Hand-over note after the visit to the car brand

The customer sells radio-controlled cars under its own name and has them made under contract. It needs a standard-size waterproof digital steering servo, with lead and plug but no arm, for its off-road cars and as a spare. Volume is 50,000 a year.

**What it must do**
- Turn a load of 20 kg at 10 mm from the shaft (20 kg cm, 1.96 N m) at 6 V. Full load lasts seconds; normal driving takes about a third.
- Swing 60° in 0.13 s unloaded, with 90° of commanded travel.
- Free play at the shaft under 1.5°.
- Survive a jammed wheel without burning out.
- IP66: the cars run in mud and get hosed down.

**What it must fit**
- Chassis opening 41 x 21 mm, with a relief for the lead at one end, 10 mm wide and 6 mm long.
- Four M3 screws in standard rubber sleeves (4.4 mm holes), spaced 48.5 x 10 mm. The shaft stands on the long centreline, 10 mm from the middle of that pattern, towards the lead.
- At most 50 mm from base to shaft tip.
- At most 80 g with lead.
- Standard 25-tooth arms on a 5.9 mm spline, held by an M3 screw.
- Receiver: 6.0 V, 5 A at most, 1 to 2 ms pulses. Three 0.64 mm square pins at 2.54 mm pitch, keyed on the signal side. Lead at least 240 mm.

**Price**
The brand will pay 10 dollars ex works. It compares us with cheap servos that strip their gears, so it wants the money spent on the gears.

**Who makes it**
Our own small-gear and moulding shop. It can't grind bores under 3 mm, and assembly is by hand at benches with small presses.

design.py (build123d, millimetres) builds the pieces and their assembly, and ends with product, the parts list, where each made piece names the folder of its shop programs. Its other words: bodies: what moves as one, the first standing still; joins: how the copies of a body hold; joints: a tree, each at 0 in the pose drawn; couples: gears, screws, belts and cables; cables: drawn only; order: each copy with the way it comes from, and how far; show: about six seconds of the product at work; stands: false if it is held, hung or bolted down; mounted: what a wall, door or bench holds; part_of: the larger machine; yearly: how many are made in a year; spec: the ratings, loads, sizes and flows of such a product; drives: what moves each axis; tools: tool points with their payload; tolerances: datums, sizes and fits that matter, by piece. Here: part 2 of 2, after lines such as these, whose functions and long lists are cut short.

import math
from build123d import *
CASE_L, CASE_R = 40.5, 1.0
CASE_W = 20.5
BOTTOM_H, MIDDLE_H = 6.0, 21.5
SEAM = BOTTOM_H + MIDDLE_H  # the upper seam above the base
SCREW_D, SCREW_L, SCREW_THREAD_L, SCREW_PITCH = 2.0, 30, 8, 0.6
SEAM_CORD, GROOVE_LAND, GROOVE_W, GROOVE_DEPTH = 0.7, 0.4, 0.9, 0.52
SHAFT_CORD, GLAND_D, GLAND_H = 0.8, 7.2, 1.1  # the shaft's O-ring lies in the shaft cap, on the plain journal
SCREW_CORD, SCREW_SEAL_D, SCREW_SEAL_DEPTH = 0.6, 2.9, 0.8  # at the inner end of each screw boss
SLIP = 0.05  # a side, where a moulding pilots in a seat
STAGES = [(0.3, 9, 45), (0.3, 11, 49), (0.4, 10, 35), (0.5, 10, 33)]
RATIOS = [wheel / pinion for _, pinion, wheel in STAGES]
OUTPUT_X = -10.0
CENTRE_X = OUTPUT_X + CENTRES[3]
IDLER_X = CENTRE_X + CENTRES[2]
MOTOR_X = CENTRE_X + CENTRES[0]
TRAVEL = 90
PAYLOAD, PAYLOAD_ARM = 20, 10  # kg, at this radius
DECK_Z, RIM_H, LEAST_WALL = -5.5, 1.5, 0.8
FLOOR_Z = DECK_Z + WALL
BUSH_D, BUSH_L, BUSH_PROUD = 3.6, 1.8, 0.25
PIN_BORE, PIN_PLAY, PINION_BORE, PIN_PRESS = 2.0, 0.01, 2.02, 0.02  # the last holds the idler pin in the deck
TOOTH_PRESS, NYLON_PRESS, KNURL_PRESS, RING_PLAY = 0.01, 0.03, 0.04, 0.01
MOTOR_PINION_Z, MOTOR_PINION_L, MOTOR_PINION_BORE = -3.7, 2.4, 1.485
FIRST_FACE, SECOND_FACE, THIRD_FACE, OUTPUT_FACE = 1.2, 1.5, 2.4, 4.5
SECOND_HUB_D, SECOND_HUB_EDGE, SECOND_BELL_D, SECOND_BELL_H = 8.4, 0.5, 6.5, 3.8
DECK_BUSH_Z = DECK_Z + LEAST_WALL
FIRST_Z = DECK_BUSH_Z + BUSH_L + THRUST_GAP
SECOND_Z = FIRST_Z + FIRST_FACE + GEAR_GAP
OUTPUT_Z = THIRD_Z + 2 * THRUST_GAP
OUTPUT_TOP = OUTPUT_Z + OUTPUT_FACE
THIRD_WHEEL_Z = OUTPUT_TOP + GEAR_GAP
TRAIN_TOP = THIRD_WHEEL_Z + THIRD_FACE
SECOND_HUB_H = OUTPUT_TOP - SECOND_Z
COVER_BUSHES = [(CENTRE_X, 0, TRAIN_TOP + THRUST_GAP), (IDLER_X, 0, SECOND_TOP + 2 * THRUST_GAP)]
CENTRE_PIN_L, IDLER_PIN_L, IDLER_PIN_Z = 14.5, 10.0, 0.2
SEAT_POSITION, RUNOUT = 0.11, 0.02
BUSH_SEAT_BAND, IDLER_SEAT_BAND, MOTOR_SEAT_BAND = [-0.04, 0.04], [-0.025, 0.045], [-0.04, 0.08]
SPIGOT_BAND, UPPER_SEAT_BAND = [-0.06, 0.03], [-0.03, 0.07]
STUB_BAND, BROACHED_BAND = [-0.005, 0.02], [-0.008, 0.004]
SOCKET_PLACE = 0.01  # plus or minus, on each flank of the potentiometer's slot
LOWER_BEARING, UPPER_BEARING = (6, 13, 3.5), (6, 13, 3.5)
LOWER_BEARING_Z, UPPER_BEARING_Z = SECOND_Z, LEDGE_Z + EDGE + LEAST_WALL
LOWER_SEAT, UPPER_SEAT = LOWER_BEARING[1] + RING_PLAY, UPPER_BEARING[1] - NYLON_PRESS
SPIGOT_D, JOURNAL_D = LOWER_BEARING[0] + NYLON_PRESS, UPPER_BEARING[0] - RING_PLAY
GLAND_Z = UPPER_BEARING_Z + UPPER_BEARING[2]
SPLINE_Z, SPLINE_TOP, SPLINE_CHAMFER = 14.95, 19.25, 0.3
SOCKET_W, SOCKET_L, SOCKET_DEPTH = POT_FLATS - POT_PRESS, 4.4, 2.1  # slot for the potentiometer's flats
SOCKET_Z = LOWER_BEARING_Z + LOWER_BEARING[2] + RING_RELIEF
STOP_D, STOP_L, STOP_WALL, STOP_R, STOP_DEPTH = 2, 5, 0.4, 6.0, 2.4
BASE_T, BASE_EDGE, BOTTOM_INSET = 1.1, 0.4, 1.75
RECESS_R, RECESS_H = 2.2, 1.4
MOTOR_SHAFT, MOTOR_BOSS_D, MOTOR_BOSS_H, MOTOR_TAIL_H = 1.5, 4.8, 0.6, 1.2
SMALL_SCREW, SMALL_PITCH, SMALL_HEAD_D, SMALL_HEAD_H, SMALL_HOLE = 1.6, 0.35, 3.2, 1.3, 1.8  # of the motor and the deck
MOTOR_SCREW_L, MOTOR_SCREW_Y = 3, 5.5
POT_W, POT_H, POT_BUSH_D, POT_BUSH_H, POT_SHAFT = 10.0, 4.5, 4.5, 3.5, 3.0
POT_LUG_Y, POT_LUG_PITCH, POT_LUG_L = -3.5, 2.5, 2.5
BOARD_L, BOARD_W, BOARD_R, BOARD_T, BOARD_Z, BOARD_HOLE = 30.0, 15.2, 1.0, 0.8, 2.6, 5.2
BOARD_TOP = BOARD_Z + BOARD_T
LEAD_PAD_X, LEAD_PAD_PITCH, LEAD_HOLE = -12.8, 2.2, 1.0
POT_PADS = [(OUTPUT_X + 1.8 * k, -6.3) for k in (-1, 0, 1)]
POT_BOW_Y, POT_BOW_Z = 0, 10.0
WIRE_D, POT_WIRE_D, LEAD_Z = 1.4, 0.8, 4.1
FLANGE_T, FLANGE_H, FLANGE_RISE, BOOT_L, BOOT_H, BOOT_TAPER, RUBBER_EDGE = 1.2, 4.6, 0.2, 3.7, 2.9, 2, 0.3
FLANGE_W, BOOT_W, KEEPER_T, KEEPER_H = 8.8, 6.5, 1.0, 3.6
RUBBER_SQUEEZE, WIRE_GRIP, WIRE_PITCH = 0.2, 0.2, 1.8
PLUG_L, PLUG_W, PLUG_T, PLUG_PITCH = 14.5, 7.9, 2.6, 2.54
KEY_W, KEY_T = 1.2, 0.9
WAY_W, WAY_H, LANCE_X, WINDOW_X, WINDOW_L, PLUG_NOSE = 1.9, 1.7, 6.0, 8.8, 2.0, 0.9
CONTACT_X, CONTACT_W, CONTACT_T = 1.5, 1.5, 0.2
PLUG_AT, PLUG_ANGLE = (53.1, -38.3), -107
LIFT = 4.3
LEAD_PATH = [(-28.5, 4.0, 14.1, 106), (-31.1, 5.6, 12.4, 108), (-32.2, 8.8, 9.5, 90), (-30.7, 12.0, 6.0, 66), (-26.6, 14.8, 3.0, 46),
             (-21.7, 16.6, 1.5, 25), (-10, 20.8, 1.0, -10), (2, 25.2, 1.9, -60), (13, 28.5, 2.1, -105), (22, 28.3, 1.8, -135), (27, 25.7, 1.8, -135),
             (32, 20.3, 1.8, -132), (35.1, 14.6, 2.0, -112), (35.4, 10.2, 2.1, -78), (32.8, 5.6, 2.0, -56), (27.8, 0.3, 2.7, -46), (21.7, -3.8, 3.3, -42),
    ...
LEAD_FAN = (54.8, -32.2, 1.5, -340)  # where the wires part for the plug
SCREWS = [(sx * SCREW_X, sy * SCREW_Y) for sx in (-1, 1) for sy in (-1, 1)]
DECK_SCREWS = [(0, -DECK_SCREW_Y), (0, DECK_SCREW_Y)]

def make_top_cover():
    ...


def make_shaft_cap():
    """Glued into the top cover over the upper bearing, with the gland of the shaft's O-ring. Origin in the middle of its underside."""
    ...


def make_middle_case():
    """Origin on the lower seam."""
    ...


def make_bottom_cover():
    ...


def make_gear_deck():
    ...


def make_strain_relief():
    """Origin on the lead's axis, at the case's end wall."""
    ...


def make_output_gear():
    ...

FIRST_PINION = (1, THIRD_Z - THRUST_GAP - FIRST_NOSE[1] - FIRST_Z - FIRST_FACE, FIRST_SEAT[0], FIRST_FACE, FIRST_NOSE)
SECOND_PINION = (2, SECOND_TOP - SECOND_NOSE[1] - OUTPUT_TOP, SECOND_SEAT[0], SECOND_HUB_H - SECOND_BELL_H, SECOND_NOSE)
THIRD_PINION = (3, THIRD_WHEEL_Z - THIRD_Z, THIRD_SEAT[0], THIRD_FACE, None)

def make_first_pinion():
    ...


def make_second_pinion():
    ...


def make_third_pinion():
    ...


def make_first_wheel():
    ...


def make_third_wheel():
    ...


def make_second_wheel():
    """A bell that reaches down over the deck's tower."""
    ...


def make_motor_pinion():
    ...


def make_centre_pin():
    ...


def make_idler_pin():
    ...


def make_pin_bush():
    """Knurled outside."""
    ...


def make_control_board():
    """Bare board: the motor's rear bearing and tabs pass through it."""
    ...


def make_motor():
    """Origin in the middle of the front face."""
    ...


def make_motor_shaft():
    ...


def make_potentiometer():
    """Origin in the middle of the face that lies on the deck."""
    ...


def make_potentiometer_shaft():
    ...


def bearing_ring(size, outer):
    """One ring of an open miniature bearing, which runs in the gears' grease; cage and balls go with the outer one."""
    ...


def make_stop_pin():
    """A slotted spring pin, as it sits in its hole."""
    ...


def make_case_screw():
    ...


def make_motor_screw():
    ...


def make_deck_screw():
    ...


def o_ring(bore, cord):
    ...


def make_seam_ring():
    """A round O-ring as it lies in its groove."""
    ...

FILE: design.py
def make_plug_housing():
    """Origin under the middle of the rear face; the nose points to +x."""
    with BuildPart() as plug:
        Box(PLUG_L, PLUG_W, PLUG_T, align=(Align.MIN, Align.CENTER, Align.MIN))
        chamfer(plug.edges().group_by(Axis.X)[-1], 0.2)
        # Key rib beside the signal contact, with a lead-in and a grip nib
        with BuildSketch(Plane.XY.offset(PLUG_T - 0.3)):
            with Locations((0, PLUG_W / 2)):
                Polygon((0, 0), (PLUG_L - 0.2, 0), (PLUG_L - 0.2 - 1.3 * KEY_W, KEY_W), (1, KEY_W), (0.5, KEY_W + 0.35), (0, KEY_W + 0.2), align=None)
        extrude(amount=-KEY_T)
        with Locations(*[(0, k * PLUG_PITCH, PLUG_T / 2) for k in (-1, 0, 1)]):
            Box(PLUG_L - PLUG_NOSE, WAY_W, WAY_H, align=(Align.MIN, Align.CENTER, Align.CENTER), mode=Mode.SUBTRACT)
            Box(PLUG_L, 1, 1, align=(Align.MIN, Align.CENTER, Align.CENTER), mode=Mode.SUBTRACT)
        # Windows, each with a lance that latches its contact
        with BuildSketch(Plane.XY.offset(PLUG_T)):
            with Locations(*[(LANCE_X, k * PLUG_PITCH) for k in (-1, 0, 1)]):
                Rectangle(WINDOW_X + WINDOW_L - LANCE_X, WAY_W, align=(Align.MIN, Align.CENTER))
                Rectangle(WINDOW_X - LANCE_X, WAY_W - 0.5, align=(Align.MIN, Align.CENTER), mode=Mode.SUBTRACT)
        extrude(amount=-PLUG_T / 2, mode=Mode.SUBTRACT)
        with Locations(*[(WINDOW_X, k * PLUG_PITCH, (PLUG_T + WAY_H) / 2) for k in (-1, 0, 1)]):
            Box(0.8, WAY_W - 0.5, 0.5, align=(Align.MAX, Align.CENTER, Align.MAX))
    return plug.part


def make_plug_contact():
    """A crimp socket: wire barrel, floor and pin box. Origin on its axis at the housing's rear face."""
    box_x, end = WINDOW_X + SLIP, PLUG_L - PLUG_NOSE
    along = (Align.MIN, Align.CENTER, Align.CENTER)
    with BuildPart() as contact:
        with Locations((box_x, 0, 0)):
            Box(end - box_x, CONTACT_W, WAY_H, align=along)
            Box(end - box_x, CONTACT_W - 2 * CONTACT_T, WAY_H - 2 * CONTACT_T, align=along, mode=Mode.SUBTRACT)
        with Locations((box_x + 1, CONTACT_W / 2, WAY_H / 2)):
            Box(1.2, 0.9, 2 * CONTACT_T, align=along, mode=Mode.SUBTRACT)
        with Locations((CONTACT_X, 0, (CONTACT_T - WAY_H) / 2)):
            Box(box_x - CONTACT_X, CONTACT_W, CONTACT_T, align=along)
        with BuildSketch(Plane.YZ.offset(CONTACT_X + 1.5)):
            with Locations((0, -0.1)):
                RectangleRounded(CONTACT_W, WAY_H - 0.3, 0.5)
        extrude(amount=2.5)
    return contact.part


# ---------------------------------------------------------------- assembly

BASE = Pos(0, 0, LIFT + CASE_W / 2) * Rot(-90, 0, 0)  # the middle of the case's base
BAY = BASE * Pos(0, 0, SEAM)
PLUG = Pos(*PLUG_AT) * Rot(0, 0, PLUG_ANGLE)
FLIP = Rot(180, 0, 0)
UP, DOWN = [0, 1, 0], [0, -1, 0]  # along the output shaft


def spot(frame, x, y, z):
    return [round(v, 3) for v in (frame * Pos(x, y, z)).position]


def meshed(stage, wheel_turn, side=0):
    """The turn of a stage's pinion whose wheel is turned so far. side: the way from the wheel to the pinion."""
    return (side + 180 + 180 / STAGES[stage][1] - (wheel_turn - side) * RATIOS[stage]) % 360


THIRD_TURN = meshed(3, 0)
SECOND_TURN = meshed(2, THIRD_TURN)
FIRST_TURN = meshed(1, SECOND_TURN, 180)
MOTOR_TURN = meshed(0, FIRST_TURN)


def lead_wire(k):
    """One wire of the lead from its pad to its contact: k is -1 for black, 0 for red, 1 for white."""
    mouth = -CASE_L / 2 - FLANGE_T - BOOT_L
    out, into_plug = [-1, 0, 0], list(Vector(1, 0, 0).rotate(Axis.Z, PLUG_ANGLE))
    inside = [(spot(BASE, LEAD_PAD_X, -k * LEAD_PAD_PITCH, BOARD_TOP + WIRE_D / 2), out),
              (spot(BASE, -CASE_L / 2 + BOTTOM_INSET + KEEPER_T, -k * WIRE_PITCH, LEAD_Z), out), (spot(BASE, mouth, -k * WIRE_PITCH, LEAD_Z), out)]
    rows = [*LEAD_PATH, LEAD_FAN]
    middle = [Vector(spot(BASE, mouth, 0, LEAD_Z)), *[Vector(row[:3]) for row in rows], Vector(spot(PLUG, 0, 0, PLUG_T / 2))]
    heading = lambda line, i: ((line[i + 1] - line[i]).normalized() + (line[i] - line[i - 1]).normalized()).normalized()
    wire = [Vector(inside[-1][0])]
    for i, row in enumerate(rows, 1):
        ahead, twist = heading(middle, i), math.radians(row[3])
        left = Vector(0, 0, 1).cross(ahead).normalized()
        pitch = (WIRE_D + PLUG_PITCH) / 2 if row is LEAD_FAN else WIRE_D
        wire.append(middle[i] + (left * math.cos(twist) + ahead.cross(left) * math.sin(twist)) * (k * pitch))
    wire.append(Vector(spot(PLUG, 0, k * PLUG_PITCH, PLUG_T / 2)))
    outside = [(list(wire[i]), list(heading(wire, i))) for i in range(1, len(wire) - 1)]
    ends = [(list(wire[-1]), into_plug), (spot(PLUG, CONTACT_X + 1.5, k * PLUG_PITCH, PLUG_T / 2), into_plug)]
    return [["case", point, way] for point, way in inside + outside + ends]


def pot_wire(k):
    """One wire from the potentiometer to the board, bowed so that the board can be lifted."""
    bow = spot(BASE, OUTPUT_X + (k - 1) * POT_LUG_PITCH, POT_BOW_Y, POT_BOW_Z)
    lug = spot(BAY, OUTPUT_X + (k - 1) * POT_LUG_PITCH, POT_LUG_Y, DECK_Z - POT_H - POT_LUG_L)
    return [["case", lug, DOWN], ["case", bow, DOWN], ["case", spot(BASE, *POT_PADS[k], BOARD_TOP), DOWN]]


def held(x, z, d, band, position):
    """The tolerances of a round feature on a piece's centre line."""
    return {"at": [round(x, 3), 0, round(z, 3)], "d": round(d, 3), "size": band, "position": position}


def moulded_seats(face, seats):
    """The tolerances of deck or top cover: from the face that it stands on, and from the first two of its seats (x, z, diameter, band)."""
    return {"datums": [face, *[[round(x, 3), round(d / 2, 3), round(z, 3)] for x, z, d, _ in seats[:2]]], "features": [held(*seat, SEAT_POSITION) for seat in seats]}


def stub_fit(name, sizes, bore_z):
    """The tolerances of a compound gear: the pinion's stubs and the wheel's bore on them."""
    _, _, seat_d, seat_l, _ = sizes
    return {f"{name} pinion": {"features": [held(0, -seat_l / 2, seat_d, STUB_BAND, RUNOUT)]},
            f"{name} wheel": {"features": [held(0, bore_z + seat_l / 2, seat_d - TOOTH_PRESS, BROACHED_BAND, RUNOUT)]}}


if __name__ == "__main__":
    bush, seam_ring, case_screw, motor_screw = make_pin_bush(), make_seam_ring(), make_case_screw(), make_motor_screw()
    deck_screw, screw_ring, contact = make_deck_screw(), o_ring(SCREW_D, SCREW_CORD), make_plug_contact()
    assembly = Compound(children=[
        BASE * Pos(0, 0, BOTTOM_H) * make_middle_case(),  # Middle case-1
        BAY * make_top_cover(),  # Top cover-1
        BASE * make_bottom_cover(),  # Bottom cover-1
        BAY * make_gear_deck(),  # Gear deck-1
        BAY * Pos(OUTPUT_X, 0, GLAND_Z) * make_shaft_cap(),  # Shaft cap-1
        BASE * Pos(-CASE_L / 2, 0, LEAD_Z) * make_strain_relief(),  # Strain relief-1
        BAY * Pos(OUTPUT_X, 0, OUTPUT_Z) * make_output_gear(),  # Output gear-1
        BAY * Pos(OUTPUT_X - STOP_R, 0, OUTPUT_TOP - STOP_DEPTH) * make_stop_pin(),  # Stop pin-1
        BAY * Pos(CENTRE_X, 0, THIRD_WHEEL_Z) * Rot(0, 0, THIRD_TURN) * FLIP * make_third_pinion(),  # Third pinion-1
        BAY * Pos(CENTRE_X, 0, TRAIN_TOP) * Rot(0, 0, THIRD_TURN) * FLIP * make_third_wheel(),  # Third wheel-1
        BAY * Pos(IDLER_X, 0, SECOND_Z + SECOND_HUB_H) * Rot(0, 0, SECOND_TURN) * make_second_pinion(),  # Second pinion-1
        BAY * Pos(IDLER_X, 0, SECOND_Z) * Rot(0, 0, SECOND_TURN) * make_second_wheel(),  # Second wheel-1
        BAY * Pos(CENTRE_X, 0, FIRST_Z + FIRST_FACE) * Rot(0, 0, FIRST_TURN) * make_first_pinion(),  # First pinion-1
        BAY * Pos(CENTRE_X, 0, FIRST_Z) * Rot(0, 0, FIRST_TURN) * make_first_wheel(),  # First wheel-1
        BAY * Pos(MOTOR_X, 0, MOTOR_PINION_Z) * Rot(0, 0, MOTOR_TURN) * make_motor_pinion(),  # Motor pinion-1
        BAY * Pos(CENTRE_X, 0, DECK_BUSH_Z) * make_centre_pin(),  # Centre pin-1
        BAY * Pos(IDLER_X, 0, IDLER_PIN_Z) * make_idler_pin(),  # Idler pin-1
        BAY * Pos(CENTRE_X, 0, DECK_BUSH_Z) * bush,  # Pin bush-1
        *[BAY * Pos(x, y, z + BUSH_L) * FLIP * bush for x, y, z in COVER_BUSHES],  # Pin bush
        BAY * Pos(OUTPUT_X, 0, LOWER_BEARING_Z) * bearing_ring(LOWER_BEARING, False),  # Lower bearing inner-1
        BAY * Pos(OUTPUT_X, 0, LOWER_BEARING_Z) * bearing_ring(LOWER_BEARING, True),  # Lower bearing outer-1
        BAY * Pos(OUTPUT_X, 0, UPPER_BEARING_Z) * bearing_ring(UPPER_BEARING, False),  # Upper bearing inner-1
        BAY * Pos(OUTPUT_X, 0, UPPER_BEARING_Z) * bearing_ring(UPPER_BEARING, True),  # Upper bearing outer-1
        BAY * Pos(MOTOR_X, 0, DECK_Z) * make_motor(),  # Motor-1
        BAY * Pos(MOTOR_X, 0, DECK_Z) * make_motor_shaft(),  # Motor shaft-1
        *[BAY * Pos(MOTOR_X, y, FLOOR_Z) * motor_screw for y in (-MOTOR_SCREW_Y, MOTOR_SCREW_Y)],  # Motor screw
        *[BAY * Pos(x, y, DECK_Z + LEAST_WALL) * deck_screw for x, y in DECK_SCREWS],  # Deck screw
        BAY * Pos(OUTPUT_X, 0, DECK_Z) * make_potentiometer(),  # Potentiometer-1
        BAY * Pos(OUTPUT_X, 0, DECK_Z) * make_potentiometer_shaft(),  # Potentiometer shaft-1
        BASE * Pos(0, 0, BOARD_Z) * make_control_board(),  # Control board-1
        BAY * Pos(OUTPUT_X, 0, GLAND_Z + GLAND_H / 2) * o_ring(UPPER_BEARING[0], SHAFT_CORD),  # Shaft O-ring-1
        *[BASE * Pos(0, 0, z) * seam_ring for z in (SEAM + GROOVE_DEPTH / 2, BOTTOM_H - GROOVE_DEPTH / 2)],  # Seam ring
        *[BASE * Pos(x, y, BOTTOM_H - GROOVE_DEPTH - SCREW_SEAL_DEPTH / 2) * screw_ring for x, y in SCREWS],  # Screw O-ring
        *[BASE * Pos(x, y, RECESS_H) * FLIP * case_screw for x, y in SCREWS],  # Case screw
        PLUG * make_plug_housing(),  # Plug housing-1
        *[PLUG * Pos(0, k * PLUG_PITCH, PLUG_T / 2) * contact for k in (-1, 0, 1)],  # Plug contact
    ])

MOTOR = "brushed DC motor 17 x 20, 6 V, 20500 rpm, stall 13 mN m at 5 A"
POTENTIOMETER = "servo potentiometer 10 mm, 5k linear, 220 deg, 3 mm acetal shaft with two flats 2.0 +-0.02"
LEAD = "servo lead 22 AWG with keyed 3-way plug, 2.54 mm, 5 A"
BLACK = "#1c1c1e plastic"
STEEL = {"material": "bearing steel", "finish": "steel"}
RUBBER = {"material": "rubber NBR", "finish": "black rubber"}

product = {
    "name": "20 kg waterproof digital servo",
    "yearly": 50000,
    "part_of": "radio-controlled car",
    "stands": False,
    "mounted": ["Top cover-1"],
    "pieces": {
        "Middle case": {"folder": "middle_case", "material": "aluminium 6063-T6", "finish": "anodised aluminium"},
        "Top cover": {"folder": "top_cover", "material": "PA6-GF30", "finish": BLACK},
        "Bottom cover": {"folder": "bottom_cover", "material": "PA6-GF30", "finish": BLACK},
        "Gear deck": {"folder": "gear_deck", "material": "PA6-GF30", "finish": BLACK},
        "Shaft cap": {"folder": "shaft_cap", "material": "PA6-GF30", "finish": BLACK},
        "Strain relief": {"folder": "strain_relief", "material": "TPE", "finish": "black rubber"},
        "Output gear": {"folder": "output_gear", "material": "phosphor bronze", "finish": "bronze"},
        "Third pinion": {"folder": "third_pinion", "material": "case-hardening steel 16MnCr5", "finish": "nickel"},
        "Third wheel": {"folder": "third_wheel", "material": "case-hardening steel 16MnCr5", "finish": "nickel"},
        "Second pinion": {"folder": "second_pinion", "material": "case-hardening steel 16MnCr5", "finish": "nickel"},
        "Second wheel": {"folder": "second_wheel", "material": "brass C360", "finish": "brass"},
        "First pinion": {"folder": "first_pinion", "material": "alloy steel 42CrMo4", "finish": "nickel"},
        "First wheel": {"folder": "first_wheel", "material": "brass C360", "finish": "brass"},
        "Motor pinion": {"folder": "motor_pinion", "material": "brass C360", "finish": "brass"},
        "Centre pin": {"folder": "centre_pin", "material": "bearing steel 100Cr6", "finish": "ground steel"},
        "Idler pin": {"folder": "idler_pin", "material": "bearing steel 100Cr6", "finish": "ground steel"},
        "Pin bush": {"folder": "pin_bush", "material": "brass C360", "finish": "brass"},
        "Control board": {"folder": "control_board", "material": "FR4", "finish": "green"},
        "Stop pin": {"bought": "slotted spring pin 2 x 5, ISO 8752, martensitic stainless", "material": "stainless spring steel", "finish": "steel", "grams": 0.1},
        "Lower bearing inner": {"bought": "ball bearing 686 6 x 13 x 3.5, lower", **STEEL, "grams": 0.55},
        "Lower bearing outer": {"bought": "ball bearing 686 6 x 13 x 3.5, lower", **STEEL, "grams": 1.35},
        "Upper bearing inner": {"bought": "ball bearing 686 6 x 13 x 3.5, upper", **STEEL, "grams": 0.55},
        "Upper bearing outer": {"bought": "ball bearing 686 6 x 13 x 3.5, upper", **STEEL, "grams": 1.35},
        "Motor": {"bought": MOTOR, "material": "steel", "finish": "zinc steel", "grams": 18,
                  "threads": [{"male": False, "d": SMALL_SCREW, "pitch": SMALL_PITCH, "from": [0, y, 0], "to": [0, y, -MOTOR_SCREW_L]} for y in (-MOTOR_SCREW_Y, MOTOR_SCREW_Y)]},
        "Motor shaft": {"bought": MOTOR, "material": "steel", "finish": "steel", "grams": 0.3},
        "Motor screw": {"bought": "ISO7045 M1.6x3"},
        "Deck screw": {"bought": "ISO7045 M1.6x4"},
        "Potentiometer": {"bought": POTENTIOMETER, "material": "PBT", "finish": "#2a5d3c plastic", "grams": 1.0},
        "Potentiometer shaft": {"bought": POTENTIOMETER, "material": "acetal (POM)", "finish": BLACK, "grams": 0.12},
        "Shaft O-ring": {"bought": f"ORING {UPPER_BEARING[0]}x{SHAFT_CORD}", **RUBBER},
        "Screw O-ring": {"bought": f"ORING {SCREW_D:g}x{SCREW_CORD}", **RUBBER},
        "Seam ring": {"bought": "O-ring 34 x 0.7 NBR", **RUBBER, "grams": 0.05},
        "Case screw": {"bought": "thread-forming pan head screw 2 x 30, thread 8 long, full plain shank 2.0 h10, cross recess, nickel plated", "material": "steel", "finish": "nickel", "grams": 0.8,
                       "threads": [{"male": True, "d": SCREW_D, "pitch": -SCREW_PITCH, "from": [0, 0, SCREW_THREAD_L - SCREW_L], "to": [0, 0, -SCREW_L]}]},
        "Plug housing": {"bought": LEAD, "material": "PBT", "finish": BLACK, "grams": 0.3},
        "Plug contact": {"bought": LEAD, "material": "phosphor bronze", "finish": "gold", "grams": 0.07},
    },
    "bodies": {
        "case": ["Middle case-1"],
        "output": ["Output gear-1", "Stop pin-1", "Lower bearing outer-1", "Upper bearing inner-1", "Potentiometer shaft-1"],
        "third gear": ["Third pinion-1", "Third wheel-1"],
        "second gear": ["Second pinion-1", "Second wheel-1"],
        "first gear": ["First pinion-1", "First wheel-1"],
        "rotor": ["Motor shaft-1", "Motor pinion-1"],
    },
    # The potentiometer's plastic flats are a light press in their slot, so that it follows the output without play
    # The stop pin grips by its own spring, and is drawn at the size of its hole
    # The motor's and the deck's screws go in with thread locker; gears, pins, bearings and O-rings with grease
    # The case screws are drawn up to 150 N each, which is 17 MPa under their heads
    "joins": [
        ["Third pinion-1", "Third wheel-1", "press"], ["Second pinion-1", "Second wheel-1", "press"], ["First pinion-1", "First wheel-1", "press"],
        ["Motor shaft-1", "Motor pinion-1", "press"], ["Stop pin-1", "Output gear-1", "press"], ["Potentiometer shaft-1", "Output gear-1", "press"],
        ["Gear deck-1", "Middle case-1", "press"], ["Idler pin-1", "Gear deck-1", "press"],
        ["Lower bearing inner-1", "Gear deck-1", "press"], ["Upper bearing outer-1", "Top cover-1", "press"],
        ["Pin bush-1", "Gear deck-1", "press"], ["Pin bush-2", "Top cover-1", "press"], ["Pin bush-3", "Top cover-1", "press"],
        ["Potentiometer-1", "Gear deck-1", "glue"], ["Shaft cap-1", "Top cover-1", "glue"], ["Control board-1", "Motor-1", "solder"],
    ],
    "tolerances": {
        "Gear deck": moulded_seats([CENTRE_X, 0, DECK_Z], [
            (CENTRE_X, DECK_BUSH_Z + BUSH_L / 2, BUSH_D, BUSH_SEAT_BAND), (OUTPUT_X, LOWER_BEARING_Z + LOWER_BEARING[2] / 2, SPIGOT_D, SPIGOT_BAND),
            (IDLER_X, IDLER_PIN_Z + PIN_BORE / 2, PIN_BORE - PIN_PLAY - PIN_PRESS, IDLER_SEAT_BAND),
            (MOTOR_X, DECK_Z + MOTOR_BOSS_H / 2, MOTOR_BOSS_D + SLIP, MOTOR_SEAT_BAND)]),
        "Top cover": moulded_seats([0, (GROOVE_LAND - CASE_W) / 2, 0], [
            (CENTRE_X, COVER_BUSHES[0][2] + BUSH_L / 2, BUSH_D, BUSH_SEAT_BAND), (OUTPUT_X, GLAND_Z - UPPER_BEARING[2] / 2, UPPER_SEAT, UPPER_SEAT_BAND),
            (IDLER_X, COVER_BUSHES[1][2] + BUSH_L / 2, BUSH_D, BUSH_SEAT_BAND)]),
        **stub_fit("First", FIRST_PINION, 0), **stub_fit("Second", SECOND_PINION, SECOND_BELL_H), **stub_fit("Third", THIRD_PINION, 0),
        "Motor pinion": {"features": [held(0, MOTOR_PINION_L / 2, MOTOR_PINION_BORE, BROACHED_BAND, RUNOUT)]},
        "Output gear": {"features": [{"at": [0, y * SOCKET_W / 2, round(SOCKET_Z - OUTPUT_Z + SOCKET_DEPTH / 2, 3)], "place": SOCKET_PLACE} for y in (-1, 1)]},
    },
    "joints": [
        {"name": "output", "type": "hinge", "on": "case", "moves": "output", "at": spot(BAY, OUTPUT_X, 0, UPPER_BEARING_Z), "axis": UP, "range": [-TRAVEL / 2, TRAVEL / 2]},
        {"name": "third gear", "type": "hinge", "on": "case", "moves": "third gear", "at": spot(BAY, CENTRE_X, 0, THIRD_WHEEL_Z), "axis": UP},
        {"name": "second gear", "type": "hinge", "on": "case", "moves": "second gear", "at": spot(BAY, IDLER_X, 0, THIRD_WHEEL_Z), "axis": UP},
        {"name": "first gear", "type": "hinge", "on": "case", "moves": "first gear", "at": spot(BAY, CENTRE_X, 0, FIRST_Z), "axis": UP},
        {"name": "rotor", "type": "hinge", "on": "case", "moves": "rotor", "at": spot(BAY, MOTOR_X, 0, DECK_Z), "axis": UP},
    ],
    "couples": [
        {"follows": "third gear", "drive": "output", "ratio": -RATIOS[3], "between": ["Third pinion-1", "Output gear-1"]},
        {"follows": "second gear", "drive": "third gear", "ratio": -RATIOS[2], "between": ["Second pinion-1", "Third wheel-1"]},
        {"follows": "first gear", "drive": "second gear", "ratio": -RATIOS[1], "between": ["First pinion-1", "Second wheel-1"]},
        {"follows": "rotor", "drive": "first gear", "ratio": -RATIOS[0], "between": ["Motor pinion-1", "First wheel-1"]},
    ],
    # Behind lead and bridge the stalled motor takes 4.3 A: 11.1 mN m x 257 x 0.73 = 2.08 N m. 20500 rpm / 257, less the gears' drag, is 462 degrees a second.
    "drives": [{"joint": "output", "by": ["Motor-1", "Motor shaft-1"], "rated": 1.96, "peak": 2.08, "speed": 462, "brake": False}],
    # 20 kg at 10 mm from the axis, on a horn that isn't sold with the servo
    "tools": [{"on": "Output gear-1", "at": spot(BAY, OUTPUT_X + PAYLOAD_ARM, 0, SPLINE_TOP), "payload_kg": PAYLOAD}],
    # Rails: +6 V, 4.3 A at stall, from the receiver on the red wire, back on the black; +3.3 V, 10 mA, from regulator U2.
    # Motor: H-bridge Q1 to Q4, through its two tabs in the board. Potentiometer: +3.3 V, ground, and its wiper to U1's ADC, by three wires.
    # Command: 1 to 2 ms pulses on the white wire to U1. There is no brake and no stop button: taking the supply away stops it.
    # Heat leaves by the metal case, which a stall would overheat: U1's program, not written here, cuts the drive after 8 s of stall or at 70 C, and ramps reversals to keep within 5 A
    "cables": [
        *[{"d": WIRE_D, "finish": finish, "through": lead_wire(k)} for k, finish in ((-1, BLACK), (0, "#d8232e plastic"), (1, "#eeeef4 plastic"))],
        *[{"d": POT_WIRE_D, "finish": finish, "through": pot_wire(k)} for k, finish in enumerate((BLACK, "yellow plastic", "red plastic"))],
    ],
    "order": [
        {"put": ["Middle case-1"]},
        {"group": "motor", "steps": [{"put": ["Motor-1", "Motor shaft-1"]}, {"put": ["Motor pinion-1"], "from": UP, "travel": 5}]},
        {"group": "deck", "steps": [
            {"put": ["Gear deck-1"]},
            {"put": ["Pin bush-1", "Idler pin-1"], "from": UP, "travel": 10},
            {"put": ["Potentiometer-1", "Potentiometer shaft-1"], "from": DOWN, "travel": 16},
            {"put": ["@motor"], "from": DOWN, "travel": 10},
            {"put": ["Motor screw-1", "Motor screw-2"], "from": UP, "travel": 18}]},
        {"put": ["@deck"], "from": UP, "travel": 30},
        {"put": ["Deck screw-1", "Deck screw-2"], "from": UP, "travel": 20},
        {"put": ["Centre pin-1"], "from": UP, "travel": 16},
        {"group": "first gear", "steps": [{"put": ["First wheel-1"]}, {"put": ["First pinion-1"], "from": UP, "travel": 4}]},
        {"put": ["@first gear"], "from": UP, "travel": 15},
        # Pressed on by its inner ring, with a sleeve; the output gear then slides over the outer one
        {"put": ["Lower bearing inner-1", "Lower bearing outer-1"], "from": UP, "travel": 13},
        {"group": "second gear", "steps": [{"put": ["Second wheel-1"]}, {"put": ["Second pinion-1"], "from": UP, "travel": 5}]},
        {"put": ["@second gear"], "from": UP, "travel": 14},
        {"group": "output gear", "steps": [{"put": ["Output gear-1"]}, {"put": ["Stop pin-1"], "from": UP, "travel": 18}]},
        {"put": ["@output gear"], "from": UP, "travel": 13},
        {"group": "third gear", "steps": [{"put": ["Third wheel-1"]}, {"put": ["Third pinion-1"], "from": DOWN, "travel": 5}]},
        {"put": ["@third gear"], "from": UP, "travel": 20},
        # The upper bearing is pressed in from above by its outer ring, and the cap with its O-ring is glued in over it; with the cover they slide over the shaft
        {"group": "shaft cap", "steps": [{"put": ["Shaft cap-1"]}, {"put": ["Shaft O-ring-1"], "from": DOWN, "travel": 4}]},
        {"group": "top cover", "steps": [
            {"put": ["Top cover-1"]},
            {"put": ["Pin bush-2", "Pin bush-3"], "from": DOWN, "travel": 15},
            {"put": ["Upper bearing inner-1", "Upper bearing outer-1"], "from": UP, "travel": 8},
            {"put": ["@shaft cap"], "from": UP, "travel": 6},
            {"put": ["Seam ring-1"], "from": DOWN, "travel": 5}]},
        {"put": ["@top cover"], "from": UP, "travel": 24},
        # Base upward: the ring goes round the case's lip first. Then comes the board with its lead, whose strain relief lies on the ring.
        # The motor's tabs are soldered in the open, and the bare cover's notch wedges over the strain relief last
        {"put": ["Seam ring-2"], "from": DOWN, "travel": 6},
        {"put": ["Control board-1", "Strain relief-1"], "from": DOWN, "travel": 14},
        {"group": "bottom cover", "steps": [
            {"put": ["Bottom cover-1"]},
            {"put": [f"Screw O-ring-{n}" for n in range(1, 5)], "from": UP, "travel": 4}]},
        {"put": ["@bottom cover"], "from": DOWN, "travel": 10},
        {"put": [f"Case screw-{n}" for n in range(1, 5)], "from": DOWN, "travel": 36},
        {"put": ["Plug housing-1", "Plug contact-1", "Plug contact-2", "Plug contact-3"], "from": [0, 0, 1], "travel": 30},
    ],
    "show": [{"move": {"output": angle}, "seconds": seconds} for angle, seconds in ((45, 1.0), (-45, 1.8), (20, 1.2), (-20, 1.0), (0, 1.0))],
    "spec": {"grams": 77, "volts": 6, "ip": 66, "loads": [{"joint": "output", "newton_metres": 1.96}]},
}
